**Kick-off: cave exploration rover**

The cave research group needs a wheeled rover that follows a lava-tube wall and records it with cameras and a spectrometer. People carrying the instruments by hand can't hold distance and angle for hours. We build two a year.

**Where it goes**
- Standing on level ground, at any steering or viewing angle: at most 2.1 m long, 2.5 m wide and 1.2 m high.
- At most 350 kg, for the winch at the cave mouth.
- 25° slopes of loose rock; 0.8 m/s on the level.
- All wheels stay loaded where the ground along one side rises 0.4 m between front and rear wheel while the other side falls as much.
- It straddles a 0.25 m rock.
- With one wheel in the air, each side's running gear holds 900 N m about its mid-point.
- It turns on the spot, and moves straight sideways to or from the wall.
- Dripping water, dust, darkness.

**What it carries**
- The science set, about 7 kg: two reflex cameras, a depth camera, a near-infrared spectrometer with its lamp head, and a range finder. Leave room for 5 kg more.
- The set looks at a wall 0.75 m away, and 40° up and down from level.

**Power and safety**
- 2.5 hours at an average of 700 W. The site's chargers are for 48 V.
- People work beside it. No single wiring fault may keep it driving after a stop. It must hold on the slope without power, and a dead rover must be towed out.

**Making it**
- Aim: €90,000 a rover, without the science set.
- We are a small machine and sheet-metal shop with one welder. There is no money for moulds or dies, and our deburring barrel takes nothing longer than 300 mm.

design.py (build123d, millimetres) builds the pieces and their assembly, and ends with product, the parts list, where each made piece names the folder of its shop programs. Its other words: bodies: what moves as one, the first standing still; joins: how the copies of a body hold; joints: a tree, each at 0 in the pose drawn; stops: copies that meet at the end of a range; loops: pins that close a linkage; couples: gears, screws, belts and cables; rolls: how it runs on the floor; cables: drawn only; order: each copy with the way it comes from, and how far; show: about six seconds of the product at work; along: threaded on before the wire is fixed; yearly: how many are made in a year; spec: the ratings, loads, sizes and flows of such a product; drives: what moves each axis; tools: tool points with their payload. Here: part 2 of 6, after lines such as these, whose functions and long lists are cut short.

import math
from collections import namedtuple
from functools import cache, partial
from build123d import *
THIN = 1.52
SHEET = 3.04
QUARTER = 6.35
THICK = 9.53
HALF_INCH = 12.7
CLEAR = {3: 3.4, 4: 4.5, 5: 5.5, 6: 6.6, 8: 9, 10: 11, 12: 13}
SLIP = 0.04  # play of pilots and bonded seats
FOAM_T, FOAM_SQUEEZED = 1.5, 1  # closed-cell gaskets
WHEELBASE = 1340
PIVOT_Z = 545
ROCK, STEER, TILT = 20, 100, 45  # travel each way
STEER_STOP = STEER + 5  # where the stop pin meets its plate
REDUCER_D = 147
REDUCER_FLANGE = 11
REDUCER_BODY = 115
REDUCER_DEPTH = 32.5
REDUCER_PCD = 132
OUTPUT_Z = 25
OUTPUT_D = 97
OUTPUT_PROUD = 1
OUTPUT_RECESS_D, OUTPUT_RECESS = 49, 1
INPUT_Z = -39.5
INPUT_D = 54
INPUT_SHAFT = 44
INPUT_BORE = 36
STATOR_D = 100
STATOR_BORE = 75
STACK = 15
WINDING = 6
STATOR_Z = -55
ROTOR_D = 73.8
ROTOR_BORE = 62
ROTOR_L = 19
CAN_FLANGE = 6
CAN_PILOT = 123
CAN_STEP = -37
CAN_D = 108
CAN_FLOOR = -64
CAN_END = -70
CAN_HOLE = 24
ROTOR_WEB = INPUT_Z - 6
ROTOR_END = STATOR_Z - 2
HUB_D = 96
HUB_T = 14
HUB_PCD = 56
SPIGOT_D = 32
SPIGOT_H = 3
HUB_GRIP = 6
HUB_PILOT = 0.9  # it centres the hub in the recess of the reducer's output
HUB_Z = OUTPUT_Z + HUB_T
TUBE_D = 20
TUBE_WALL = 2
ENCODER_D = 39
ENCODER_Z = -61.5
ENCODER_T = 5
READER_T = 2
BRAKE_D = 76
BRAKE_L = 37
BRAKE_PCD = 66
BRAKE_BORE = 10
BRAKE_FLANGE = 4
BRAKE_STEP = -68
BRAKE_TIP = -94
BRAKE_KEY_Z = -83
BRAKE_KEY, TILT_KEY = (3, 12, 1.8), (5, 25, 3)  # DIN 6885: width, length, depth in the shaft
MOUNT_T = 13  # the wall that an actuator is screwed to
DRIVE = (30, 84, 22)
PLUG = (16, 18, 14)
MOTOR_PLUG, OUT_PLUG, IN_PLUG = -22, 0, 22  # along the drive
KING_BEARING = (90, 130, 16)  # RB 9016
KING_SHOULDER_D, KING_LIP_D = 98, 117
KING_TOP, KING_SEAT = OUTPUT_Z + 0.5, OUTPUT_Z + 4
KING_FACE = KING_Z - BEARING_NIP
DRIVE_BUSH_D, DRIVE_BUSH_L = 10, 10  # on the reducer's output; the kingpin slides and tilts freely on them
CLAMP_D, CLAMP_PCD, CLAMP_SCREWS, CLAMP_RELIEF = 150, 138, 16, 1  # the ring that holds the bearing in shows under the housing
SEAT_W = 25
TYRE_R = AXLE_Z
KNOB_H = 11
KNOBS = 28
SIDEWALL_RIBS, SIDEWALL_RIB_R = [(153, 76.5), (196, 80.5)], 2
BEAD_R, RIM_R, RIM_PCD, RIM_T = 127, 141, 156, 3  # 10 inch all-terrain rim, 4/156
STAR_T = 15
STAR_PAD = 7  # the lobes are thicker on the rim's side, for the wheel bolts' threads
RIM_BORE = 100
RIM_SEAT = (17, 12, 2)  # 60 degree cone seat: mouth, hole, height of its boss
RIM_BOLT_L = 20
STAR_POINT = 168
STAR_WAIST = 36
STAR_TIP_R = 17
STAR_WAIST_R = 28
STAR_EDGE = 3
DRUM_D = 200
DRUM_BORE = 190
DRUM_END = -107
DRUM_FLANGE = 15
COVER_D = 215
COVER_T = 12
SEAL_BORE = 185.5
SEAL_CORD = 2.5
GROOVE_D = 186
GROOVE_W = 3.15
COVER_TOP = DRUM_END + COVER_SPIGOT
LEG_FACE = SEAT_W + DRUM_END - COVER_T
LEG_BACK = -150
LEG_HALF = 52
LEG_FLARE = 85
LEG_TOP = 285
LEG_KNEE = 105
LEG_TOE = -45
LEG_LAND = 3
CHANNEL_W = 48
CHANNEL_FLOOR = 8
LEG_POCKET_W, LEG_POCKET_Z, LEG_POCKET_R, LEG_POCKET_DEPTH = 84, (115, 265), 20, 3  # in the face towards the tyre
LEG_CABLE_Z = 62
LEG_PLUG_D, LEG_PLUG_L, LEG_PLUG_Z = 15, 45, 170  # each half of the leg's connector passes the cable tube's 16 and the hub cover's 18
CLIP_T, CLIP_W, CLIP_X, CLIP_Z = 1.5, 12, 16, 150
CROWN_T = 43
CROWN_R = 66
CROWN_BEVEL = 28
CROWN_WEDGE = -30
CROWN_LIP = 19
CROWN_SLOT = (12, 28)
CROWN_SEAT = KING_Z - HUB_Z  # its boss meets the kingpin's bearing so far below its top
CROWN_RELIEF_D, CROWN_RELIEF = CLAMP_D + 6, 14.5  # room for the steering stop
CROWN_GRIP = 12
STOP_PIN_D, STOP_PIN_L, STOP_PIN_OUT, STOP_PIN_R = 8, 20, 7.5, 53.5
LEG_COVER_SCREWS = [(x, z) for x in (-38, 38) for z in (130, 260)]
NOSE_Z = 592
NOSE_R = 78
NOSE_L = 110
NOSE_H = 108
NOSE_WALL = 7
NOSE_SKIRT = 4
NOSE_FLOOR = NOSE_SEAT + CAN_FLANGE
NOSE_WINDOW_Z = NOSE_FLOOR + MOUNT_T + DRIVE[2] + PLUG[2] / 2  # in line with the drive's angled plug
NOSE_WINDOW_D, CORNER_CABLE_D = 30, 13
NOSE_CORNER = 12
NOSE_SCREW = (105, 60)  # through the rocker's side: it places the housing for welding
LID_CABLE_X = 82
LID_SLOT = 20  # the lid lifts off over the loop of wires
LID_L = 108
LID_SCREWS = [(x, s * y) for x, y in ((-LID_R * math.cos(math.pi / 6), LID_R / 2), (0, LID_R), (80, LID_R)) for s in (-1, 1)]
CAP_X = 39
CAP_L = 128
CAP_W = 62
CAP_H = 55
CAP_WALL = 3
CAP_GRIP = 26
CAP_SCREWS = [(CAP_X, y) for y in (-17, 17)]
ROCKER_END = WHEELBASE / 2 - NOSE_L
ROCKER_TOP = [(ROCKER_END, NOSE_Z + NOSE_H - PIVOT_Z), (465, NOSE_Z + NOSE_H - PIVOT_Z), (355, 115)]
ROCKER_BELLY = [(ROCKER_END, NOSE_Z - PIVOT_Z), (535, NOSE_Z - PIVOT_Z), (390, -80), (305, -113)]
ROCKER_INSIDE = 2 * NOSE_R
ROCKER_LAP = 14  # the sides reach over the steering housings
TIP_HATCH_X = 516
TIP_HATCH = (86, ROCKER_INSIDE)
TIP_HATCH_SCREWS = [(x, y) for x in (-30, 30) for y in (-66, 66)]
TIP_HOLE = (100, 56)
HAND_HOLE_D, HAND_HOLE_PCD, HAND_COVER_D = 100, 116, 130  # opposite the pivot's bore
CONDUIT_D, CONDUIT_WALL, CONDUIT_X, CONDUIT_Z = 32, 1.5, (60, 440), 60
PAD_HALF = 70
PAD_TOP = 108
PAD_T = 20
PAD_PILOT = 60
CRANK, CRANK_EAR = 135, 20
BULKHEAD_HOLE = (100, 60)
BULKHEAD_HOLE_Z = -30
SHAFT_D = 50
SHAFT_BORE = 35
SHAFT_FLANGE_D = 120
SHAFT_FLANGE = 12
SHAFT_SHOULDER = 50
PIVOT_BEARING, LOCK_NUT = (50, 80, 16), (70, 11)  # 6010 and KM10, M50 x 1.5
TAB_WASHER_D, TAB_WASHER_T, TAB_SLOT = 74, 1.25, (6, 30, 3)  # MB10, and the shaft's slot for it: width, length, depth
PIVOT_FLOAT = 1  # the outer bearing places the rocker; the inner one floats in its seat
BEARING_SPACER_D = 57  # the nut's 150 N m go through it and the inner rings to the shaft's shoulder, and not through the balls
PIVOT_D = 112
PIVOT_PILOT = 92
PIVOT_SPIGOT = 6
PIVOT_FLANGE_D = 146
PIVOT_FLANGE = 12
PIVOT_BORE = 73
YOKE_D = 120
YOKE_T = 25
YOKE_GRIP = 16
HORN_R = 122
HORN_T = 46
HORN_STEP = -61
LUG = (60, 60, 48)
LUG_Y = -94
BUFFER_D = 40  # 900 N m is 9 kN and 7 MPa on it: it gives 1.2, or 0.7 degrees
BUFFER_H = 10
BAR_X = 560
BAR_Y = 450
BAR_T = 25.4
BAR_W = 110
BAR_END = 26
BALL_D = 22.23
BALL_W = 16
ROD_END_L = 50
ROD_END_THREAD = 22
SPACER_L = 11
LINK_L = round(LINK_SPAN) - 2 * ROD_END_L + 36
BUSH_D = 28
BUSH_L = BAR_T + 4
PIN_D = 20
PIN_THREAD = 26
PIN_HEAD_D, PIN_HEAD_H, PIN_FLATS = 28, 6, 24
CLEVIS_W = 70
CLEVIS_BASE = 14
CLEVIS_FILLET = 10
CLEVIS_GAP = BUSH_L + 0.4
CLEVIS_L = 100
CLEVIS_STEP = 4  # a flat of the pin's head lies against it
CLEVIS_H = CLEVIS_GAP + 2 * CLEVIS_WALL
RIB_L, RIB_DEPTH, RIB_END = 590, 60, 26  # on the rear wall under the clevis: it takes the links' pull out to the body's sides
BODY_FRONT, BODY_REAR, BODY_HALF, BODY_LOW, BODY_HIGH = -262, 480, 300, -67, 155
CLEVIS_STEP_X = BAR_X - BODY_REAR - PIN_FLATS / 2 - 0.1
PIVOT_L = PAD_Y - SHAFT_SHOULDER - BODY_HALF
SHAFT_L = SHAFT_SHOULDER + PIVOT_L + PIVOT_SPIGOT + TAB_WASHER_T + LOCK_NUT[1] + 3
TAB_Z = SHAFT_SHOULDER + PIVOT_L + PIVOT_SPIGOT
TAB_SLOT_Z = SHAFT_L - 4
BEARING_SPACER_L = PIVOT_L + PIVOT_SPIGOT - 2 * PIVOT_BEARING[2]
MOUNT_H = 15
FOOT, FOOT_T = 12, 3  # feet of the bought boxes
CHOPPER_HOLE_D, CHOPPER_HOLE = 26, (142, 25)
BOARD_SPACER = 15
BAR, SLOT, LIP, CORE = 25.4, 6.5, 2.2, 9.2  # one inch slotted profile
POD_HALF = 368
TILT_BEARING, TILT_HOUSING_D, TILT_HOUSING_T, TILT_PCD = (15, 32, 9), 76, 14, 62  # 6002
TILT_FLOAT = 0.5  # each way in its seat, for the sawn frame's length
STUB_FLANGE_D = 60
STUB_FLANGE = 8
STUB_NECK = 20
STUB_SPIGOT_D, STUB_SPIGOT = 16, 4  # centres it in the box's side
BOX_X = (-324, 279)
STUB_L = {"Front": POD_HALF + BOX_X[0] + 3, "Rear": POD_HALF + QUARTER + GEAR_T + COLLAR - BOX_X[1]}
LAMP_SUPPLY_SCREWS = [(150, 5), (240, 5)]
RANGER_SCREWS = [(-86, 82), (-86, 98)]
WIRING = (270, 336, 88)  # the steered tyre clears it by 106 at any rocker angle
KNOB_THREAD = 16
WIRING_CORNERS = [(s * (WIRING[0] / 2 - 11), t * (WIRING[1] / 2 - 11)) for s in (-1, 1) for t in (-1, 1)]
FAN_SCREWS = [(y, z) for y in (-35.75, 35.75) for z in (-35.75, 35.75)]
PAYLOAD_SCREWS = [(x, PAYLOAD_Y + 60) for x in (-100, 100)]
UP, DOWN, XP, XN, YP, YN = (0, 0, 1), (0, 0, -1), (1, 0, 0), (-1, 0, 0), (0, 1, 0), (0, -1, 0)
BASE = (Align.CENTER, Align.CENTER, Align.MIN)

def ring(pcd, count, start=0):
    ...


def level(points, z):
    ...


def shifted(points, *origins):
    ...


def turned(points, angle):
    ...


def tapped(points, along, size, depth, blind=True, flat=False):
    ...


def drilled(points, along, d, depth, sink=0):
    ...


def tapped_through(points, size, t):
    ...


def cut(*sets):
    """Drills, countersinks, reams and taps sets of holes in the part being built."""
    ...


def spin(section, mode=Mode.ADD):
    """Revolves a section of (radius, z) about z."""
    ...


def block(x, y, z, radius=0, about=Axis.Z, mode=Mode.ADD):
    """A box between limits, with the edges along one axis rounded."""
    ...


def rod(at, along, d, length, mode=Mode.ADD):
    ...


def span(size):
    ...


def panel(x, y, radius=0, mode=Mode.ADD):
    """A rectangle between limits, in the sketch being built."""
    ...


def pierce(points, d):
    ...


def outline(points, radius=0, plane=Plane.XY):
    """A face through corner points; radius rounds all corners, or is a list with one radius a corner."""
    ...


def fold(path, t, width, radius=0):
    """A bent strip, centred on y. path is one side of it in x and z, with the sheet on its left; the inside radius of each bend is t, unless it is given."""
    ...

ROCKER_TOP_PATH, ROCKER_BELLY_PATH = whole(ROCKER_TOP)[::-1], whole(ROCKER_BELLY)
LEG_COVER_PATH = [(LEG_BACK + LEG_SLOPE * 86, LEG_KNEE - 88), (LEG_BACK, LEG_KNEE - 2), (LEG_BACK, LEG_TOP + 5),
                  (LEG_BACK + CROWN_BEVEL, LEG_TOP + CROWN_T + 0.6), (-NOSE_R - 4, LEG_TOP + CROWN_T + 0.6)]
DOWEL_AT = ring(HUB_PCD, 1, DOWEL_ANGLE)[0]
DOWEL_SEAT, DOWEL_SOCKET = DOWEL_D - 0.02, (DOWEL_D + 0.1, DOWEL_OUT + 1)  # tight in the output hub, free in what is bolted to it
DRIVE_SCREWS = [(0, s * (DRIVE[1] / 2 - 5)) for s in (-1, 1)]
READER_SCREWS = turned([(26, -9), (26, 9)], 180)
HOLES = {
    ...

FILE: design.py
    "Lamp supply": [tapped(level(LAMP_SUPPLY_SCREWS, 0), DOWN, 4, 8)],
    "Range finder": [tapped([(0, y, z) for y, z in RANGER_SCREWS], XP, 4, 10)],
    "Payload computer": [tapped(level(PAYLOAD_SCREWS, 0), UP, 5, 9)],
    "Wiring box": [tapped(level(WIRING_CORNERS, WIRING[2]), DOWN, 8, KNOB_THREAD + 3)],
    "Fan": [tapped_through(FAN_SCREWS, 4, 15)],
    "Tray mount": [tapped([(0, 0, MOUNT_H)], DOWN, 6, 8, blind=False)],
    "Board spacer": [tapped([(0, 0, BOARD_SPACER)], DOWN, 3, 7, blind=False)],
}

# Turned sections: (radius, z)
EDGE = 0.5  # lead-in chamfer
CAN_SECTION = [(REDUCER_BODY / 2 + EDGE, 0), (REDUCER_D / 2, 0), (REDUCER_D / 2, -CAN_FLANGE), (CAN_PILOT / 2 - 0.05, -CAN_FLANGE),
               (CAN_PILOT / 2 - 0.05, CAN_STEP + 1), (CAN_PILOT / 2 - 1, CAN_STEP), (CAN_D / 2, CAN_STEP),
               (CAN_D / 2, CAN_END + 1), (CAN_D / 2 - 1, CAN_END), (CAN_HOLE / 2, CAN_END), (CAN_HOLE / 2, CAN_FLOOR), (STATOR_D / 2 - 2, CAN_FLOOR),
               (STATOR_D / 2 - 2, STATOR_Z), ((STATOR_D + SLIP) / 2, STATOR_Z),
               ((STATOR_D + SLIP) / 2, -34), (STATOR_D / 2 + 1, -33), (REDUCER_BODY / 2 + 0.03, -33), (REDUCER_BODY / 2 + 0.03, -EDGE)]
ROTOR_HUB_SECTION = [(INPUT_D / 2 + EDGE, INPUT_Z + 4), (ROTOR_BORE / 2 + 2, INPUT_Z + 4), (ROTOR_BORE / 2 + 2, ROTOR_END + ROTOR_L),
                     ((ROTOR_BORE - SLIP) / 2, ROTOR_END + ROTOR_L), ((ROTOR_BORE - SLIP) / 2, ROTOR_END + EDGE),
                     (ROTOR_BORE / 2 - EDGE, ROTOR_END), (INPUT_D / 2 + EDGE, ROTOR_END), (INPUT_D / 2, ROTOR_END + EDGE), (INPUT_D / 2, ROTOR_WEB),
                     (CAN_HOLE / 2, ROTOR_WEB), (CAN_HOLE / 2, INPUT_Z),
                     ((INPUT_D + SLIP) / 2, INPUT_Z), ((INPUT_D + SLIP) / 2, INPUT_Z + 4 - EDGE)]


def hub_end(z):
    """From the spigot on an output face at z, in through the cable tube's seat, to the recess over the reducer's input."""
    return [((SPIGOT_D - SLIP) / 2, z), ((SPIGOT_D - SLIP) / 2, z + SPIGOT_H - EDGE), (SPIGOT_D / 2 - EDGE, z + SPIGOT_H), (TUBE_D / 2 - TUBE_WALL + 1, z + SPIGOT_H),
            (TUBE_D / 2 - TUBE_WALL, z + SPIGOT_H - 1), (TUBE_D / 2 - TUBE_WALL, HUB_Z + 1), (TUBE_D / 2, HUB_Z + 1),
            (TUBE_D / 2, OUTPUT_Z + 2 + EDGE), (TUBE_D / 2 + EDGE, OUTPUT_Z + 2), (INPUT_SHAFT / 2 + 1, OUTPUT_Z + 2)]


OUTPUT_HUB_SECTION = [(INPUT_SHAFT / 2 + 1, OUTPUT_Z - HUB_PILOT), (OUTPUT_RECESS_D / 2 - 0.3, OUTPUT_Z - HUB_PILOT),
                      ((OUTPUT_RECESS_D - SLIP) / 2, OUTPUT_Z - HUB_PILOT + 0.3), ((OUTPUT_RECESS_D - SLIP) / 2, OUTPUT_Z), (HUB_D / 2, OUTPUT_Z),
                      (HUB_D / 2, HUB_Z - 1), (HUB_D / 2 - 1, HUB_Z), *hub_end(HUB_Z)]
KING_JOURNAL, KING_BORE = (KING_BEARING[0] - 0.01) / 2, (KING_BEARING[1] + 0.02) / 2  # radii: h5 and H7; both rings are clamped
KINGPIN_SECTION = [(INPUT_SHAFT / 2 + 1, KING_TOP), (KING_SHOULDER_D / 2, KING_TOP), (KING_SHOULDER_D / 2, KING_SEAT), (KING_JOURNAL, KING_SEAT),
                   (KING_JOURNAL, KING_FACE - EDGE), (KING_JOURNAL - EDGE, KING_FACE), *hub_end(KING_FACE)]
CARRIER_SECTION = [(REDUCER_BODY / 2 + EDGE, REDUCER_FLANGE), (REDUCER_D / 2 - EDGE, REDUCER_FLANGE), (REDUCER_D / 2, REDUCER_FLANGE + EDGE), (REDUCER_D / 2, KING_FACE),
                   (KING_BORE + EDGE, KING_FACE), (KING_BORE, KING_FACE - EDGE), (KING_BORE, KING_SEAT), (KING_LIP_D / 2, KING_SEAT), (KING_LIP_D / 2, OUTPUT_Z),
                   (REDUCER_BODY / 2 + 0.03, OUTPUT_Z - OUTPUT_PROUD), (REDUCER_BODY / 2 + 0.03, REDUCER_FLANGE + EDGE)]
DRIVE_BUSH_SECTION = [(2.6, 0), (DRIVE_BUSH_D / 2 - 0.3, 0), (DRIVE_BUSH_D / 2 - 0.025, 0.3), (DRIVE_BUSH_D / 2 - 0.025, DRIVE_BUSH_L), (2.6, DRIVE_BUSH_L)]
TUBE_SEAT = (TUBE_D + 0.04) / 2  # radius: pressed into the kingpin, so that the encoder's ring runs true
TUBE_SECTION = [(TUBE_D / 2 - TUBE_WALL, CAN_END + 0.8), (TUBE_D / 2 - TUBE_WALL + 0.8, CAN_END), (TUBE_D / 2 - EDGE, CAN_END), (TUBE_D / 2, CAN_END + EDGE),
                (TUBE_D / 2, ENCODER_Z + ENCODER_T), (TUBE_D / 2 + 1, ENCODER_Z + ENCODER_T), (TUBE_D / 2 + 1, OUTPUT_Z + 2),
                (TUBE_SEAT, OUTPUT_Z + 2), (TUBE_SEAT, HUB_Z - EDGE), (TUBE_D / 2 - EDGE, HUB_Z), (TUBE_D / 2 - TUBE_WALL, HUB_Z)]
BRAKE_SHAFT_SECTION = [(0, ROTOR_WEB), (INPUT_D / 2 - EDGE, ROTOR_WEB), ((INPUT_D - SLIP) / 2, ROTOR_WEB - EDGE),
                       ((INPUT_D - SLIP) / 2, ROTOR_WEB - BRAKE_FLANGE), (TUBE_D / 2 + 2, ROTOR_WEB - BRAKE_FLANGE),
                       (TUBE_D / 2 + 2, ENCODER_Z + ENCODER_T), (TUBE_D / 2, ENCODER_Z + ENCODER_T), (TUBE_D / 2, BRAKE_STEP + EDGE),
                       (TUBE_D / 2 - EDGE, BRAKE_STEP), (BRAKE_BORE / 2 - 0.01, BRAKE_STEP),
                       (BRAKE_BORE / 2 - 0.01, BRAKE_TIP + EDGE), (BRAKE_BORE / 2 - EDGE, BRAKE_TIP), (0, BRAKE_TIP)]
DRUM_SECTION = [(CAN_PILOT / 2 + EDGE, -CAN_FLANGE), (DRUM_D / 2 - 4, -CAN_FLANGE), (DRUM_D / 2, -CAN_FLANGE - 4), (DRUM_D / 2, DRUM_END + DRUM_FLANGE),
                (COVER_D / 2, DRUM_END + DRUM_FLANGE), (COVER_D / 2, DRUM_END),
                (DRUM_BORE / 2 + 1, DRUM_END), (DRUM_BORE / 2, DRUM_END + 2), (DRUM_BORE / 2, -CAN_FLANGE - MOUNT_T), (CAN_PILOT / 2, -CAN_FLANGE - MOUNT_T),
                (CAN_PILOT / 2, -CAN_FLANGE - EDGE)]
COVER_SECTION = [(0, DRUM_END - COVER_T), (COVER_D / 2 - EDGE, DRUM_END - COVER_T), (COVER_D / 2, DRUM_END - COVER_T + EDGE), (COVER_D / 2, DRUM_END),
                 (DRUM_BORE / 2 - 0.05, DRUM_END),
                 (DRUM_BORE / 2 - 0.05, COVER_TOP - EDGE), (DRUM_BORE / 2 - EDGE, COVER_TOP), (BRAKE_D / 2 + 5, COVER_TOP), (BRAKE_D / 2 + 5, DRUM_END - 7),
                 (0, DRUM_END - 7)]
GROOVE_Z = DRUM_END + 2.5
SHAFT_SECTION = [(SHAFT_BORE / 2, -4), (PAD_PILOT / 2 - EDGE, -4), ((PAD_PILOT - SLIP) / 2, EDGE - 4), ((PAD_PILOT - SLIP) / 2, 0), (SHAFT_FLANGE_D / 2, 0),
                 (SHAFT_FLANGE_D / 2, SHAFT_FLANGE), (SHAFT_D / 2 + 4, SHAFT_FLANGE),
                 (SHAFT_D / 2 + 4, SHAFT_SHOULDER), (SHAFT_D / 2 - 0.01, SHAFT_SHOULDER), (SHAFT_D / 2 - 0.01, SHAFT_L - 1.2), (SHAFT_D / 2 - 1.2, SHAFT_L),
                 (SHAFT_BORE / 2, SHAFT_L)]
SHAFT_RELIEF = (SHAFT_D - 2.4, TAB_Z - 3, 4)  # thread relief: diameter, z, width
PIVOT_SEAT, TILT_SEAT, TILT_END = (PIVOT_BEARING[1] - 0.02) / 2, (TILT_BEARING[0] + 0.01) / 2, (TILT_BEARING[0] - SLIP) / 2  # radii: N7, m5 and a slip fit
FLOAT_SEAT, FLOAT_END = (PIVOT_BEARING[1] + 0.02) / 2, PIVOT_BEARING[2] - PIVOT_SPIGOT + PIVOT_FLOAT  # H7
PIVOT_SECTION = [(PIVOT_BEARING[1] / 2 + EDGE, -PIVOT_SPIGOT), (PIVOT_PILOT / 2 - EDGE, -PIVOT_SPIGOT), (PIVOT_PILOT / 2, EDGE - PIVOT_SPIGOT),
                 (PIVOT_PILOT / 2, 0), (PIVOT_FLANGE_D / 2, 0), (PIVOT_FLANGE_D / 2, PIVOT_FLANGE),
                 (PIVOT_D / 2 + 1, PIVOT_FLANGE), (PIVOT_D / 2, PIVOT_FLANGE + 1), (PIVOT_D / 2, PIVOT_L - 1), (PIVOT_D / 2 - 1, PIVOT_L),
                 (PIVOT_BEARING[1] / 2 + EDGE, PIVOT_L), (PIVOT_SEAT, PIVOT_L - EDGE),
                 (PIVOT_SEAT, PIVOT_L - PIVOT_BEARING[2]), (PIVOT_BORE / 2, PIVOT_L - PIVOT_BEARING[2]), (PIVOT_BORE / 2, FLOAT_END),
                 (FLOAT_SEAT, FLOAT_END), (FLOAT_SEAT, EDGE - PIVOT_SPIGOT)]
BEARING_SPACER_SECTION = [(SHAFT_D / 2 + EDGE, 0), (BEARING_SPACER_D / 2, 0), (BEARING_SPACER_D / 2, BEARING_SPACER_L), (SHAFT_D / 2 + EDGE, BEARING_SPACER_L),
                          (SHAFT_D / 2 + 0.15, BEARING_SPACER_L - EDGE), (SHAFT_D / 2 + 0.15, EDGE)]
BUSH_BORE, BUSH_SEAT = (PIN_D + SLIP) / 2, (BUSH_D + 0.06) / 2  # radii: pressing it in closes the bore by about 0.035
BUSH_SECTION = [(BUSH_BORE, 0), (BUSH_D / 2 - EDGE, 0), (BUSH_SEAT, 1), (BUSH_SEAT, BUSH_L), (PIN_D / 2 + EDGE, BUSH_L), (BUSH_BORE, BUSH_L - EDGE)]
PIN_SECTION = [(0, PIN_HEAD_H), (PIN_HEAD_D / 2, PIN_HEAD_H), (PIN_HEAD_D / 2, 0), (PIN_D / 2 - 0.025, 0),
               (PIN_D / 2 - 0.025, EDGE - CLEVIS_H), (PIN_D / 2 - EDGE, -CLEVIS_H), (8, -CLEVIS_H),
               (8, 1.5 - CLEVIS_H - PIN_THREAD), (6.5, -CLEVIS_H - PIN_THREAD), (0, -CLEVIS_H - PIN_THREAD)]
PIN_RELIEF = (13, -CLEVIS_H - 4, 4)
SPACER_SECTION = [(6.1, 0), (BAR_END / 2, 0), (BAR_END / 2, 3), (8, SPACER_L), (6.1, SPACER_L)]
TILT_HOUSING_SECTION = [(TILT_BEARING[1] / 2 + EDGE, 0), (TILT_HOUSING_D / 2, 0), (TILT_HOUSING_D / 2, TILT_HOUSING_T - 1),
                        (TILT_HOUSING_D / 2 - 1, TILT_HOUSING_T), (14, TILT_HOUSING_T), (14, TILT_BEARING[2] + 2 * TILT_FLOAT),
                        (TILT_BEARING[1] / 2 + 0.01, TILT_BEARING[2] + 2 * TILT_FLOAT), (TILT_BEARING[1] / 2 + 0.01, EDGE)]
STUB_SECTION = {end: [(0, -STUB_SPIGOT), (STUB_SPIGOT_D / 2 - EDGE, -STUB_SPIGOT), ((STUB_SPIGOT_D - SLIP) / 2, EDGE - STUB_SPIGOT), ((STUB_SPIGOT_D - SLIP) / 2, 0),
                      (STUB_FLANGE_D / 2, 0), (STUB_FLANGE_D / 2, STUB_FLANGE), (STUB_NECK / 2, STUB_FLANGE), (STUB_NECK / 2, neck), (TILT_SEAT, neck),
                      (TILT_SEAT, neck + TILT_BEARING[2]),
                      (TILT_END, neck + TILT_BEARING[2] + EDGE), (TILT_END, STUB_L[end] - EDGE), (TILT_END - EDGE, STUB_L[end]), (0, STUB_L[end])]
                      for end, neck in (("Front", POD_HALF + BOX_X[0] - TILT_BEARING[2] - TILT_FLOAT),
                          ("Rear", POD_HALF - BOX_X[1] - TILT_BEARING[2] - TILT_FLOAT))}
SLOT_HALF = [(BAR / 2, SLOT / 2), (BAR / 2 - LIP, SLOT / 2), (BAR / 2 - LIP, 7.1), (8.7, 7.1), (CORE / 2, 3)]
PROFILE = [p for a in (0, 90, 180, 270) for p in turned([(BAR / 2, 0.8 - BAR / 2)] + [(x, -y) for x, y in SLOT_HALF] + SLOT_HALF[::-1]
    + [(BAR / 2, BAR / 2 - 0.8)], a)]


# ---------------------------------------------------------------- actuator
def make_motor_can():
    with BuildPart() as can:
        spin(CAN_SECTION)
        cut(*HOLES["Motor can"])
    return can.part


def make_rotor_hub():
    with BuildPart() as hub:
        spin(ROTOR_HUB_SECTION)
        cut(*HOLES["Rotor hub"])
    return hub.part


def make_output_hub():
    with BuildPart() as hub:
        spin(OUTPUT_HUB_SECTION)
        cut(*HOLES["Output hub"], drilled(HOLES["Output hub"][1].points, DOWN, 9.5, HUB_T - HUB_GRIP), drilled([(*DOWEL_AT, HUB_Z)], DOWN, DOWEL_SEAT, HUB_T))
    return hub.part


def make_kingpin():
    with BuildPart() as pin:
        spin(KINGPIN_SECTION)
        cut(*HOLES["Kingpin"], drilled([(*DOWEL_AT, KING_FACE)], DOWN, DOWEL_SEAT, KING_FACE - KING_TOP))
    return pin.part


def make_drive_bush():
    with BuildPart() as bush:
        spin(DRIVE_BUSH_SECTION)
    return bush.part


def make_bearing_carrier():
    """Centred on the reducer's body, and drawn against its flange by the screws that hold the actuator in the housing."""
    with BuildPart() as carrier:
        spin(CARRIER_SECTION)
        cut(*HOLES["Bearing carrier"])
    return carrier.part

def make_brake_shaft():
    with BuildPart() as shaft:
        spin(BRAKE_SHAFT_SECTION)
        cut(*HOLES["Brake shaft"])
        with Locations(key_seat(BRAKE_KEY, BRAKE_BORE, BRAKE_KEY_Z)):
            add(make_key(BRAKE_KEY), mode=Mode.SUBTRACT)
    return shaft.part


def make_cable_tube():
    with BuildPart() as tube:
        spin(TUBE_SECTION)
    return tube.part


def make_reducer_housing():
    with BuildPart() as case:
        spin([(INPUT_SHAFT / 2 + 0.45, -REDUCER_DEPTH), (REDUCER_BODY / 2 - 0.8, -REDUCER_DEPTH), (REDUCER_BODY / 2, 0.8 - REDUCER_DEPTH),
              (REDUCER_BODY / 2, 0), (REDUCER_D / 2, 0), (REDUCER_D / 2, REDUCER_FLANGE),
              (REDUCER_BODY / 2, REDUCER_FLANGE), (REDUCER_BODY / 2, OUTPUT_Z - OUTPUT_PROUD), (OUTPUT_D / 2 + 0.45, OUTPUT_Z - OUTPUT_PROUD),
              (OUTPUT_D / 2 + 0.45, 2), (INPUT_SHAFT / 2 + 0.45, 2)])
        cut(drilled(level(ring(REDUCER_PCD, 12, 15), 0), UP, CLEAR[5], REDUCER_FLANGE))
    return case.part


def make_reducer_output():
    with BuildPart() as disc:
        spin([(INPUT_SHAFT / 2 + 0.45, 2.3), (OUTPUT_D / 2, 2.3), (OUTPUT_D / 2, OUTPUT_Z), (INPUT_SHAFT / 2 + 0.45, OUTPUT_Z)])
        rod((0, 0, OUTPUT_Z), DOWN, OUTPUT_RECESS_D, OUTPUT_RECESS, Mode.SUBTRACT)
        cut(*HOLES["Reducer output"])
    return disc.part


def make_reducer_input():
    with BuildPart() as shaft:
        spin([(INPUT_BORE / 2, INPUT_Z), (INPUT_D / 2, INPUT_Z), (INPUT_D / 2, -REDUCER_DEPTH - 0.4), (INPUT_SHAFT / 2, -REDUCER_DEPTH - 0.4),
              (INPUT_SHAFT / 2, OUTPUT_Z + 1), (INPUT_BORE / 2, OUTPUT_Z + 1)])
        cut(*HOLES["Reducer input"])
    return shaft.part


def make_stator():
    inner, outer, top = STATOR_BORE / 2 + 1.3, STATOR_D / 2 - 2.5, STACK + WINDING
    with BuildPart() as stator:
        spin([(STATOR_BORE / 2, 0), (inner, 0), (inner, 2 - WINDING), (inner + 2, -WINDING), (outer - 2, -WINDING), (outer, 2 - WINDING), (outer, 0),
              (STATOR_D / 2, 0), (STATOR_D / 2, STACK),
              (outer, STACK), (outer, top - 2), (outer - 2, top), (inner + 2, top), (inner, top - 2), (inner, STACK), (STATOR_BORE / 2, STACK)])
        with Locations((0, 0, -WINDING), (0, 0, top)):
            with PolarLocations((inner + outer) / 2, 24):
                Box(12, 1.2, 9, mode=Mode.SUBTRACT)  # between the coils
    return stator.part


def make_rotor():
    with BuildPart() as rotor:
        Cylinder(ROTOR_D / 2, ROTOR_L, align=BASE)
        Hole(ROTOR_BORE / 2)
        with PolarLocations(ROTOR_D / 2, 28):
            Box(6, 0.5, ROTOR_L, align=BASE, mode=Mode.SUBTRACT)  # between the magnets
    return rotor.part


def make_encoder_ring():
    with BuildPart() as disc:
        spin([((TUBE_D + SLIP) / 2, 0), (ENCODER_D / 2, 0), (ENCODER_D / 2, 2), (13, 2), (13, ENCODER_T), ((TUBE_D + SLIP) / 2, ENCODER_T)])
    return disc.part


def make_encoder_reader():
    with BuildPart() as reader:
        block((-32, -13), span(28), (0, READER_T), 3)
        cut(drilled(level(READER_SCREWS, 0), UP, CLEAR[3], READER_T))
    return reader.part


def make_brake_body():
    """Flange, spacer sleeves, armature plate and coil body; z points away from the motor."""
    with BuildPart() as body:
        Cylinder(BRAKE_D / 2, BRAKE_L, align=BASE)
        rod((0, 0, 5), UP, BRAKE_D, 5.8, Mode.SUBTRACT)
        for at in level(ring(BRAKE_PCD, 3), 5):
            rod(at, UP, 7, 5.8)
        Hole(11)
        cut(drilled(level(ring(BRAKE_PCD, 3), 0), UP, 4.3, BRAKE_L))
    return body.part


def make_brake_disc():
    with BuildPart() as disc:
        rod((0, 0, 5.15), UP, 57, 5.5)
        rod((0, 0, 5.15), UP, 18, 15)
        Hole(BRAKE_BORE / 2)
        block((0, BRAKE_BORE / 2 + 1.4), span(BRAKE_KEY[0]), (0, BRAKE_L), mode=Mode.SUBTRACT)
    return disc.part


def make_servo_drive():
    with BuildPart() as drive:
        block(span(DRIVE[0]), span(DRIVE[1]), (0, FOOT_T), 2)
        block(span(DRIVE[0]), span(DRIVE[1] - 18), (FOOT_T, DRIVE[2] - 6), 2)
        for y in (MOTOR_PLUG, OUT_PLUG, IN_PLUG):
            block(span(20), (y - PLUG[1] / 2, y + PLUG[1] / 2), (DRIVE[2] - 6, DRIVE[2]))  # keyed sockets
        cut(drilled(level(DRIVE_SCREWS, 0), UP, CLEAR[3], FOOT_T))
    return drive.part


def make_drive_plug():
    """Its leads leave by the top or, angled, by a side."""
    with BuildPart() as plug:
        block(span(PLUG[0]), span(PLUG[1]), (0, PLUG[2]), 2)
    return plug.part


def make_leg_plug():
    """One half of a round push-pull connector; z is 0 where the halves meet."""
    r = LEG_PLUG_D / 2
    with BuildPart() as plug:
        spin([(0, 0), (r - EDGE, 0), (r, EDGE), (r, LEG_PLUG_L - 10), (r - 1, LEG_PLUG_L - 9), (r - 1, LEG_PLUG_L), (0, LEG_PLUG_L)])
    return plug.part


def make_plug_clip():
    """A P-clip round the connector's axis; its foot lies on the channel's floor."""
    r = LEG_PLUG_D / 2
    with BuildPart() as clip:
        Cylinder(r + CLIP_T, CLIP_W)
        block((0, CLIP_X + 5), (r, r + CLIP_T), span(CLIP_W))
        Hole(r)
        cut(drilled([(CLIP_X, r, 0)], YP, CLEAR[4], CLIP_T))
    return clip.part


# ---------------------------------------------------------------- wheel and leg
def make_hub_drum():
    with BuildPart() as drum:
        spin(DRUM_SECTION)
        cut(*HOLES["Hub drum"])
    return drum.part


def make_hub_cover():
    with BuildPart() as cover:
        spin(COVER_SECTION)
        spin([(GROOVE_D / 2, GROOVE_Z), (DRUM_D / 2, GROOVE_Z), (DRUM_D / 2, GROOVE_Z + GROOVE_W), (GROOVE_D / 2, GROOVE_Z + GROOVE_W)], Mode.SUBTRACT)
        cut(*HOLES["Hub cover"])
    return cover.part


def make_cover_seal():
    with BuildPart() as seal:
        Torus((SEAL_BORE + SEAL_CORD) / 2, SEAL_CORD / 2)
    return seal.part


def star_outline():
    corners = [p for pair in zip(ring(2 * STAR_POINT, 4), ring(2 * STAR_WAIST, 4, 45)) for p in pair]
    return outline(corners, [STAR_TIP_R, STAR_WAIST_R] * 4)


def make_hub_plate():
    with BuildPart() as star:
        extrude(Plane.XY.offset(-STAR_PAD) * star_outline(), amount=STAR_PAD + STAR_T)
        fillet(star.faces().sort_by(Axis.Z)[-1].edges(), STAR_EDGE)
        rod((0, 0, 0), DOWN, RIM_BORE, STAR_PAD, Mode.SUBTRACT)
        rod((0, 0, 0), UP, SPIGOT_D, SPIGOT_H + 0.5, Mode.SUBTRACT)
        cut(*HOLES["Hub plate"], drilled([(*DOWEL_AT, 0)], UP, *DOWEL_SOCKET))
    return star.part


def make_rim():
    face, (mouth, hole, boss) = SEAT_W + HUB_Z - STAR_PAD, RIM_SEAT
    with BuildPart() as rim:
        spin([(RIM_R, -76), (RIM_R, -70), (BEAD_R, -66), (BEAD_R, -42), (112, -32), (112, -4), (BEAD_R, 10), (BEAD_R, 66), (RIM_R, 70), (RIM_R, 76),
              (RIM_R - 4, 77), (RIM_R - 6, 72), (BEAD_R - 2.5, 68),
              (BEAD_R - 2.5, 42), (116, 42), (106, 51), (95, face), (RIM_BORE / 2, face), (RIM_BORE / 2, face - RIM_T), (94, face - RIM_T), (104, 48.5), (114.5, 39),
              (BEAD_R - 2.5, 39), (BEAD_R - 2.5, 11), (109.5, -3), (109.5, -33),
              (BEAD_R - 2.5, -43), (BEAD_R - 2.5, -68), (RIM_R - 6, -72), (RIM_R - 4, -77)])
        cut(drilled(level(ring(110, 4, 45), face), DOWN, 54, RIM_T))
        with Locations(*level(ring(RIM_PCD, 4), face - RIM_T - boss)):
            Cylinder(12, boss, align=BASE)
            Cone(mouth / 2, hole / 2, (mouth - hole) / 2 / math.tan(math.radians(30)), align=BASE, mode=Mode.SUBTRACT)
            Cylinder(hole / 2, boss + RIM_T, align=BASE, mode=Mode.SUBTRACT)
        rod((*turned([(120, 0)], 250)[0], 42), UP, 7, 22)  # valve stem
    return rim.part


def make_wheel_bolt():
    """z is 0 at the mouth of the rim's cone seat, which centres the wheel."""
    r, slope = RIM_SEAT[0] / 2, math.tan(math.radians(30))
    with BuildPart() as bolt:
        spin([(0, -RIM_BOLT_L), (4, -RIM_BOLT_L), (5, 1 - RIM_BOLT_L), (5, -4.6), (r - 4.6 * slope, -4.6), (r + slope, 1), (0, 1)])
        with BuildSketch(Plane.XY.offset(1)):
            RegularPolygon(8.5, 6, major_radius=False)
        extrude(amount=7)
    return bolt.part


def make_tyre():
    crown = TYRE_R - KNOB_H
    wall = [(BEAD_R, 66), (RIM_R, 70), (150, 76), (168, 81), (190, 82), (212, 76), (228, 62), (239, 45), (246, 24), (crown, 0)]
    liner = [(BEAD_R, 56), (150, 69), (190, 76), (220, 60), (233, 42), (crown - 6, 0)]
    pitch = 360 / KNOBS
    middle = [(crown - 3, -14), (TYRE_R, -12), (TYRE_R, 12), (crown - 3, 14)]
    flank = [(243, 21), (256, 24), (249, 46), (236, 46)]
    shoulder = [(232, 52), (245, 55), (233, 74), (221, 81), (206, 82), (204, 76), (223, 63)]
    rows = [(middle, 0, 0.62, (TYRE_R, 0))] + [([(r, s * z) for r, z in row], start, share, (dimple[0], s * dimple[1])) for s in (-1, 1)
        for row, start, share, dimple in ((flank, 0.5, 0.62, (253, 35)), (shoulder, 0, 0.52, (239, 65)))]
    with BuildPart() as tyre:
        with BuildSketch(Plane.XZ):
            with BuildLine():
                for s in (-1, 1):
                    Polyline(*[(r, s * z) for r, z in (liner[0], wall[0], wall[1])])
                Spline(*wall[1:], *[(r, -z) for r, z in wall[-2:0:-1]])
                Spline(*liner, *[(r, -z) for r, z in liner[-2::-1]])
            make_face()
        revolve(axis=Axis.Z)
        for r, z in SIDEWALL_RIBS:
            with Locations((0, 0, -z), (0, 0, z)):
                Torus(r, SIDEWALL_RIB_R)
        knobs = []
        for section, start, share, (r, z) in rows:
            knob = Solid.revolve(Face(Wire.make_polygon([(u, 0, v) for u, v in section])), share * pitch, Axis.Z).rotate(Axis.Z, -share * pitch / 2)
            knob -= Solid.make_box(12, share * 30, 9, Plane((r - 4, -share * 15, z - 4.5)))
            knobs += [knob.rotate(Axis.Z, 90 + (k + start) * pitch) for k in range(KNOBS)]
        add(knobs)
    return tyre.part


def leg_outline():
    half = [(LEG_HALF, LEG_TOP), (LEG_HALF, LEG_KNEE), (LEG_FLARE, 15), (LEG_FLARE, -22), (LEG_FLARE - 18, LEG_TOE)]
    return outline(half + [(-x, z) for x, z in half[::-1]], [0, 60, 30, 12, 12, 12, 12, 30, 60, 0])


def leg_channel():
    low, high = LEG_CABLE_Z - 16, LEG_TOP + 30
    return outline([(-CHANNEL_W / 2, high), (-CHANNEL_W / 2, low), (CHANNEL_W / 2, low), (CHANNEL_W / 2, high)], [0, 12, 12, 0])


def leg_pocket():
    return outline([(s * LEG_POCKET_W / 2, z) for s, z in zip((-1, -1, 1, 1), LEG_POCKET_Z + LEG_POCKET_Z[::-1])], LEG_POCKET_R)


LEG_WEDGE = [(LEG_BACK, LEG_KNEE), (LEG_FACE - LEG_LAND, LEG_TOE)]
CROWN_FLATS = [[(LEG_BACK + CROWN_BEVEL, 0), (LEG_BACK, 4 - CROWN_T)], [(CROWN_WEDGE, -CROWN_T), (CROWN_R, -CROWN_LIP)]]


def slope_off(line, corner):
    """Takes off the corner beyond a line in y and z."""
    extrude(outline(line + [corner], plane=Plane.YZ), amount=100, both=True, mode=Mode.SUBTRACT)


def make_leg():
    with BuildPart() as leg:
        extrude(Plane.XZ.offset(-LEG_FACE) * leg_outline(), amount=LEG_FACE - LEG_BACK)
        extrude(Plane.XZ.offset(CHANNEL_FLOOR - LEG_FACE) * leg_channel(), amount=LEG_FACE - LEG_BACK, mode=Mode.SUBTRACT)
        extrude(Plane.XZ.offset(-LEG_FACE) * leg_pocket(), amount=LEG_POCKET_DEPTH, mode=Mode.SUBTRACT)
        slope_off(LEG_WEDGE, (LEG_BACK, LEG_TOE))
        cut(*HOLES["Leg"], drilled(HOLES["Leg"][0].points, YN, 14, LEG_FACE - LEG_BACK))
    return leg.part


@cache
def crown_outline():
    with BuildSketch() as plan:
        Circle(CROWN_R)
        panel(span(2 * LEG_HALF), (LEG_BACK, 0))
        fillet([v for v in plan.vertices() if abs(v.X) > 1 and LEG_BACK + 1 < v.Y < -1], 30)
    return plan.sketch.face()


def crown_way(width, end, radius):
    return outline([(-width / 2, LEG_BACK - 20), (width / 2, LEG_BACK - 20), (width / 2, end), (-width / 2, end)], radius)


def crown_slot():
    return crown_way(CROWN_SLOT[0], CROWN_SLOT[0] / 2, CROWN_SLOT[0] / 2 - 0.5)


def crown_channel():
    return crown_way(CHANNEL_W, LEG_FACE - CHANNEL_FLOOR, 8)


def make_leg_top():
    plan = crown_outline()
    with BuildPart() as top:
        extrude(plan, amount=-CROWN_T)
        slope_off(CROWN_FLATS[0], (LEG_BACK, 0))
        slope_off(CROWN_FLATS[1], (CROWN_R, -CROWN_T))
        extrude(crown_slot(), amount=-CROWN_SLOT[1], mode=Mode.SUBTRACT)
        extrude(crown_channel(), amount=-CROWN_T, mode=Mode.SUBTRACT)
        spin([(0, 0), (CROWN_RELIEF_D / 2, 0), (CROWN_RELIEF_D / 2, -CROWN_RELIEF), (KING_SHOULDER_D / 2, -CROWN_RELIEF), (KING_SHOULDER_D / 2, -CROWN_SEAT),
              (0, -CROWN_SEAT)], Mode.SUBTRACT)  # leaves a boss, which clamps the kingpin bearing's inner ring
        rod((0, 0, -CROWN_SEAT), DOWN, SPIGOT_D, SPIGOT_H + 0.5, Mode.SUBTRACT)
        cut(drilled([(DOWEL_AT[0], -DOWEL_AT[1], -CROWN_SEAT)], DOWN, *DOWEL_SOCKET))
        cut(*HOLES["Leg top"], drilled(level(ring(HUB_PCD, 6), -CROWN_SEAT - CROWN_GRIP), DOWN, 14, CROWN_T), drilled(HOLES["Leg top"][1].points, UP, 14, CROWN_T))
    return top.part


def make_leg_cover():
    """Lies with its x along the leg's y."""
    (toe, low), (back, knee) = LEG_COVER_PATH[:2]
    half = [(LEG_HALF, LEG_TOP + 2 * CROWN_T), (LEG_HALF, knee - 8), (LEG_FLARE - 4, low), (LEG_FLARE - 4, low - 9)]
    with BuildPart() as cover:
        fold(LEG_COVER_PATH, THIN, 2 * LEG_FLARE)
        extrude(outline(half + [(-y, z) for y, z in half[::-1]], plane=Plane.YZ), amount=200, both=True, mode=Mode.INTERSECT)
        cut(drilled([(back, y, z) for y, z in LEG_COVER_SCREWS], XN, CLEAR[4], THIN))
    return cover.part


# ---------------------------------------------------------------- rocker
def nose_outline(wall=0, length=NOSE_L, radius=0):
    r, end = NOSE_R - wall, length - wall
    face = Face(Wire([Edge.make_three_point_arc((0, r), (-r, 0), (0, -r)), Edge.make_line((0, -r), (end, -r)), Edge.make_line((end, -r), (end, r)),
                      Edge.make_line((end, r), (0, r))]))
    return face.fillet_2d(radius, face.vertices().group_by(Axis.X)[-1]) if radius else face


def make_steering_housing():
    with BuildPart() as nose:
        extrude(nose_outline(), amount=NOSE_H)
        extrude(nose_outline(NOSE_SKIRT, radius=NOSE_CORNER), amount=NOSE_FLOOR, mode=Mode.SUBTRACT)
        extrude(Plane.XY.offset(NOSE_H) * nose_outline(NOSE_WALL, radius=NOSE_CORNER), amount=NOSE_FLOOR + MOUNT_T - NOSE_H, mode=Mode.SUBTRACT)
        Hole(CAN_PILOT / 2)
        rod((NOSE_L, IN_PLUG, NOSE_WINDOW_Z), XN, NOSE_WINDOW_D, NOSE_WALL, Mode.SUBTRACT)
        cut(*HOLES["Steering housing"])
    return nose.part


def make_steering_stop():
    """A ring that clamps the kingpin bearing in its carrier; the pin in the leg top meets the ends of the sector inside it."""
    horn = turned([(2 * NOSE_L, 0)], 180 - STEER_STOP - math.degrees(math.asin(STOP_PIN_D / 2 / STOP_PIN_R)))[0]
    with BuildPart() as stop:
        with BuildSketch():
            Circle(CLAMP_D / 2)
            Circle(KING_LIP_D / 2, mode=Mode.SUBTRACT)
        extrude(amount=QUARTER)
        with BuildSketch():
            Circle(CLAMP_D / 2 - 1)
            add(outline([(0, 0), (horn[0], -horn[1]), (2 * NOSE_L, 0), horn]), mode=Mode.INTERSECT)
            Circle(KING_SHOULDER_D / 2 + 1, mode=Mode.SUBTRACT)
        extrude(amount=QUARTER - CLAMP_RELIEF)
        cut(*HOLES["Steering stop"])
    return stop.part


def wire_slot(x):
    """Lets the loop of wires up into the cap, in the sketch being built; the steering axis lies at x."""
    panel((x - LID_SLOT / 2, x + LID_CABLE_X + LID_SLOT / 2), span(LID_SLOT), LID_SLOT / 2 - 1, Mode.SUBTRACT)


def make_steering_lid():
    with BuildPart() as lid:
        with BuildSketch():
            add(nose_outline(length=LID_L, radius=3))
            pierce(LID_SCREWS, CLEAR[3])
            wire_slot(0)
        extrude(amount=SHEET)
        cut(*HOLES["Steering lid"])
    return lid.part


def make_lid_gasket():
    with BuildPart() as gasket:
        with BuildSketch():
            add(nose_outline(length=LID_L, radius=3))
            add(nose_outline(NOSE_WALL + 3, radius=NOSE_CORNER), mode=Mode.SUBTRACT)
            pierce(LID_SCREWS, CLEAR[3])
        extrude(amount=FOAM_T)
    return gasket.part


def make_cap_gasket():
    with BuildPart() as gasket:
        with BuildSketch():
            RectangleRounded(CAP_L, CAP_W, 5)
            pierce(shifted(CAP_SCREWS, (-CAP_X, 0)), CLEAR[3])
            wire_slot(-CAP_X)
        extrude(amount=FOAM_T)
    return gasket.part


@cache
def cap_body(wall):
    """An arch with rounded ends and edges, less a wall."""
    with BuildPart() as arch:
        with BuildSketch(Plane.XZ):
            Ellipse(CAP_L / 2 - wall, CAP_H - wall)
        extrude(amount=CAP_W / 2 - wall, both=True)
        fillet(arch.edges().filter_by(GeomType.ELLIPSE), 5 - wall)
        split(bisect_by=Plane.XY)
    return arch.part


def make_cable_cap():
    outer, room, screws = cap_body(0), cap_body(CAP_WALL), shifted(CAP_SCREWS, (-CAP_X, 0))
    with BuildPart() as cap:
        add(outer)
        add(room, mode=Mode.SUBTRACT)
        for at in level(screws, 0):
            rod(at, UP, 12, CAP_H - 2.5)
        cut(drilled(level(screws, 0), UP, CLEAR[3], CAP_H), drilled(level(screws, CAP_GRIP), UP, 7, CAP_H))
    return cap.part


def rocker_side(hole_d, holes):
    with BuildPart() as side:
        with BuildSketch():
            add(outline([(x + math.copysign(ROCKER_LAP, x) * (abs(x) == ROCKER_END), z) for x, z in ROCKER_BELLY_PATH + ROCKER_TOP_PATH]))
            pierce([(-219, -92), (219, -92)], 10)  # drains
            pierce([(s * (WHEELBASE / 2 - NOSE_SCREW[0]), NOSE_Z + NOSE_SCREW[1] - PIVOT_Z) for s in (-1, 1)], 4.2)
            pierce([(0, 0)], hole_d)
        extrude(amount=SHEET)
        cut(*holes)
    return side.part


def make_rocker_outer_side():
    return rocker_side(HAND_HOLE_D, HOLES["Rocker outer side"])


def make_rocker_inner_side():
    return rocker_side(SHAFT_BORE + 15, HOLES["Rocker inner side"])


def make_rocker_top():
    with BuildPart() as strip:
        fold(ROCKER_TOP_PATH, SHEET, ROCKER_INSIDE)
        with BuildSketch(Plane.XY.offset(ROCKER_TOP[0][1])):
            with GridLocations(2 * TIP_HATCH_X, 0, 2, 1):
                SlotOverall(*TIP_HOLE, rotation=90)
        extrude(amount=-SHEET, mode=Mode.SUBTRACT)
        cut(*HOLES["Rocker top"])
    return strip.part


def make_rocker_hatch():
    with BuildPart() as hatch:
        with BuildSketch():
            RectangleRounded(*TIP_HATCH, 3)
            pierce(TIP_HATCH_SCREWS, CLEAR[3])
        extrude(amount=SHEET)
    return hatch.part


def make_hand_hole_cover():
    with BuildPart() as cover:
        with BuildSketch():
            Circle(HAND_COVER_D / 2)
            pierce(ring(HAND_HOLE_PCD, 6, 30), CLEAR[4])
        extrude(amount=SHEET)
    return cover.part


def make_conduit():
    """Leads a corner's cable, plug first, from the hand hole at the pivot to the hatch at the tip; its mouths are deburred."""
    with BuildPart() as tube:
        Cylinder(CONDUIT_D / 2, CONDUIT_X[1] - CONDUIT_X[0], align=BASE)
        Hole(CONDUIT_D / 2 - CONDUIT_WALL)
    return tube.part


def make_rocker_belly():
    with BuildPart() as strip:
        fold(ROCKER_BELLY_PATH, SHEET, ROCKER_INSIDE)
    return strip.part


def make_bulkhead():
    with BuildPart() as web:
        with BuildSketch():
            panel(span(ROCKER_INSIDE), (ROCKER_BELLY[-1][1] + SHEET, ROCKER_TOP[-1][1] - SHEET))
            chamfer(vertices(), 8)  # room for the corner welds
            with Locations((0, BULKHEAD_HOLE_Z)):
                SlotOverall(*BULKHEAD_HOLE, rotation=90, mode=Mode.SUBTRACT)
            pierce([(0, CONDUIT_Z)], CONDUIT_D + 0.4)
        extrude(amount=SHEET)
    return web.part


def pad_outline():
    """Its ear is the differential's crank."""
    half = [(PAD_HALF, -PAD_TOP), (PAD_HALF, PAD_TOP - 20), (CRANK_EAR, CRANK + CRANK_EAR)]
    return outline(half + [(-x, y) for x, y in half[::-1]], 16)


def make_pivot_pad():
    with BuildPart() as pad:
        extrude(pad_outline(), amount=PAD_T)
        Hole(SHAFT_BORE / 2 + 5)
        rod((0, 0, PAD_T), DOWN, PAD_PILOT, 5, Mode.SUBTRACT)
        cut(*HOLES["Pivot pad"])
    return pad.part


# ---------------------------------------------------------------- pivots and differential
def relief(d, z, width):
    spin([(d / 2, z), (d, z), (d, z + width), (d / 2, z + width)], Mode.SUBTRACT)


def make_pivot_shaft():
    with BuildPart() as shaft:
        spin(SHAFT_SECTION)
        relief(*SHAFT_RELIEF)
        with Locations(key_seat(TAB_SLOT, SHAFT_D, TAB_SLOT_Z)):
            add(make_key(TAB_SLOT), mode=Mode.SUBTRACT)
        cut(*HOLES["Pivot shaft"])
    return shaft.part


def make_pivot_housing():
    with BuildPart() as housing:
        spin(PIVOT_SECTION)
        cut(*HOLES["Pivot housing"])
    return housing.part


@cache
def yoke_outline():
    """A ring with two horns, whose faces the lug's buffers meet at the ends of the rocker's travel."""
    face = LUG[0] / 2 + BUFFER_H
    horn = turned([(face, 0), (face, -HORN_R), (face + 22, -HORN_R), (face + 38, -50), (face + 10, 20)], ROCK)
    with BuildSketch() as plan:
        Circle(YOKE_D / 2)
        add([outline([(s * x, y) for x, y in horn], [0, 2, 12, 40, 0]) for s in (-1, 1)])
        fillet([v for v in plan.vertices() if abs(math.hypot(v.X, v.Y) - YOKE_D / 2) < 0.01 and abs(v.Y) > 1], 10)
    return plan.sketch.face()


def make_stop_yoke():
    plan = yoke_outline()
    with BuildPart() as yoke:
        extrude(plan, amount=HORN_T)
        block(span(2 * HORN_R), (HORN_STEP, YOKE_D), (YOKE_T, HORN_T), mode=Mode.SUBTRACT)  # only the horns' ends are as deep as a buffer
        Hole(PIVOT_BORE / 2)
        cut(*HOLES["Stop yoke"], drilled(HOLES["Stop yoke"][0].points, DOWN, 14, YOKE_T - YOKE_GRIP))
    return yoke.part


def make_stop_lug():
    with BuildPart() as lug:
        with Locations((0, LUG_Y)):
            Box(*LUG, align=BASE)
        cut(*HOLES["Stop lug"])
    return lug.part


def make_bearing_ring(size, outer, row=0):
    """A row of balls or rollers is a ridge on the inner ring, which runs in the outer ring's groove"""
    bore, outside, width = size
    split_r = bore / 2 + 0.32 * (outside - bore) / 2
    r, s, c = (split_r + 0.1, outside / 2, 0.6) if outer else (split_r, bore / 2, -0.6)
    raceway = [(r, width / 2 + row), (r + row, width / 2), (r, width / 2 - row)] if row else []
    with BuildPart() as race:
        spin([(r, 0), (s - c, 0), (s, abs(c)), (s, width - abs(c)), (s - c, width), (r, width), *raceway])
    return race.part


def make_lock_nut():
    with BuildPart() as nut:
        spin([(SHAFT_D / 2, 0), (29.5, 0), (LOCK_NUT[0] / 2, 3), (LOCK_NUT[0] / 2, LOCK_NUT[1]), (SHAFT_D / 2, LOCK_NUT[1])])
        with PolarLocations(LOCK_NUT[0] / 2, 4):
            Box(5, 6, LOCK_NUT[1], align=BASE, mode=Mode.SUBTRACT)
    return nut.part


def make_tab_washer():
    """Its inner tab lies in the shaft's slot, and one tooth is bent into a slot of the nut."""
    t, root, tip, tooth = TAB_WASHER_T, 29.5, TAB_WASHER_D / 2, LOCK_NUT[0] / 2 - 2.4
    rise = math.tan(math.radians(25))
    with BuildPart() as washer:
        spin([(SHAFT_D / 2, 0), (root, 0), (tip, rise * (tip - root)), (tip, rise * (tip - root) + t), (root, t), (SHAFT_D / 2, t)])
        with PolarLocations(tip, 13, 180 / 13):
            Box(12, 9, 20, mode=Mode.SUBTRACT)
        block((tooth + t, tip + 1), span(12), (0, 10), mode=Mode.SUBTRACT)
        block((tooth, tooth + t), span(5.6), (rise * (tooth + t - root), 8))
        block((SHAFT_D / 2 - 2.5, SHAFT_D / 2 + 1), span(TAB_SLOT[0] - 0.2), (0, t))
    return washer.part


def make_bearing_spacer():
    with BuildPart() as spacer:
        spin(BEARING_SPACER_SECTION)
    return spacer.part


def make_rear_rib():
    half = [(0, -RIB_L / 2), (RIB_END, -RIB_L / 2), (RIB_DEPTH, -CLEVIS_W)]
    with BuildPart() as rib:
        extrude(outline(half + [(x, -y) for x, y in half[::-1]], [0, 8, 40, 40, 8, 0]), amount=HALF_INCH)
        cut(*HOLES["Rear rib"])
    return rib.part


def make_differential_bar():
    half = [(BAR_END / 2, -BAR_Y - BAR_END / 2), (BAR_W / 2, -CLEVIS_W / 2), (BAR_W / 2, CLEVIS_W / 2), (BAR_END / 2, BAR_Y + BAR_END / 2)]
    with BuildPart() as bar:
        extrude(outline(half + [(-x, -y) for x, y in half], [12, 0, 0, 12] * 2), amount=BAR_T)
        Hole(BUSH_D / 2)
        cut(*HOLES["Differential bar"])
    return bar.part


def make_bar_bush():
    with BuildPart() as bush:
        spin(BUSH_SECTION)
    return bush.part

def make_bar_pin():
    with BuildPart() as pin:
        spin(PIN_SECTION)
        relief(*PIN_RELIEF)
        with GridLocations(PIN_FLATS + PIN_HEAD_D, 0, 2, 1):
            Box(PIN_HEAD_D, PIN_HEAD_D, PIN_HEAD_H, align=BASE, mode=Mode.SUBTRACT)
    return pin.part


def make_bar_clevis():
    with BuildPart() as clevis:
        block((0, CLEVIS_L), span(CLEVIS_W), span(CLEVIS_H))
        block((0, CLEVIS_STEP_X), span(CLEVIS_W), (CLEVIS_H / 2, CLEVIS_H / 2 + CLEVIS_STEP))
        block((CLEVIS_BASE, CLEVIS_L + CLEVIS_FILLET), span(CLEVIS_W), span(CLEVIS_GAP), CLEVIS_FILLET, Axis.Y, Mode.SUBTRACT)
        with Locations((BAR_X - BODY_REAR, 0)):
            Hole(PIN_D / 2)
        cut(*HOLES["Bar clevis"])
    return clevis.part


def make_link_rod():
    with BuildPart() as link:
        Cylinder(6, LINK_L, align=BASE)
    return link.part


def make_link_spacer():
    with BuildPart() as spacer:
        spin(SPACER_SECTION)
    return spacer.part


def make_rod_end():
    with BuildPart() as body:
        rod((0, -6, 0), YP, 30, 12)
        fillet(body.edges().filter_by(GeomType.CIRCLE), 1.8)
        rod((0, 0, -ROD_END_L), UP, 17.5, 37)
        with BuildSketch(Plane.XY.offset(-ROD_END_L)):
            RegularPolygon(9.5, 6, major_radius=False)
        extrude(amount=6.5)
        rod((0, 0, -ROD_END_L), UP, 12, ROD_END_THREAD, Mode.SUBTRACT)
        Sphere(BALL_D / 2 + 0.03, mode=Mode.SUBTRACT)
    return body.part


def make_rod_end_ball():
    with BuildPart() as ball:
        Sphere(BALL_D / 2, rotation=(90, 0, 0))
        Box(BALL_D + 1, BALL_W, BALL_D + 1, mode=Mode.INTERSECT)
        rod((0, -BALL_W, 0), YP, 12, 2 * BALL_W, Mode.SUBTRACT)
    return ball.part


def make_buffer():
    with BuildPart() as buffer:
        Cylinder(BUFFER_D / 2, BUFFER_H, align=BASE)
        rod((0, 0, 0), DOWN, 8, 9)
    return buffer.part


# ---------------------------------------------------------------- body
def body_side(holes, cable_holes=()):
    with BuildPart() as side:
        with BuildSketch():
            panel((BODY_FRONT + QUARTER, BODY_REAR - THICK), (BODY_LOW, BODY_HIGH))
            pierce([(0, 0)], PIVOT_PILOT + SLIP)
            for at in cable_holes:
                pierce([at], CHOPPER_HOLE_D)
        extrude(amount=HALF_INCH)
        cut(*holes)
    return side.part


def make_body_side():
    """The left wall, which carries the pod and the brake chopper."""
    return body_side(HOLES["Body side"], [CHOPPER_HOLE])


def make_plain_body_side():
    """The right wall, beside the packs: it has no hole that a piece doesn't close."""
    return body_side(HOLES["Plain body side"])
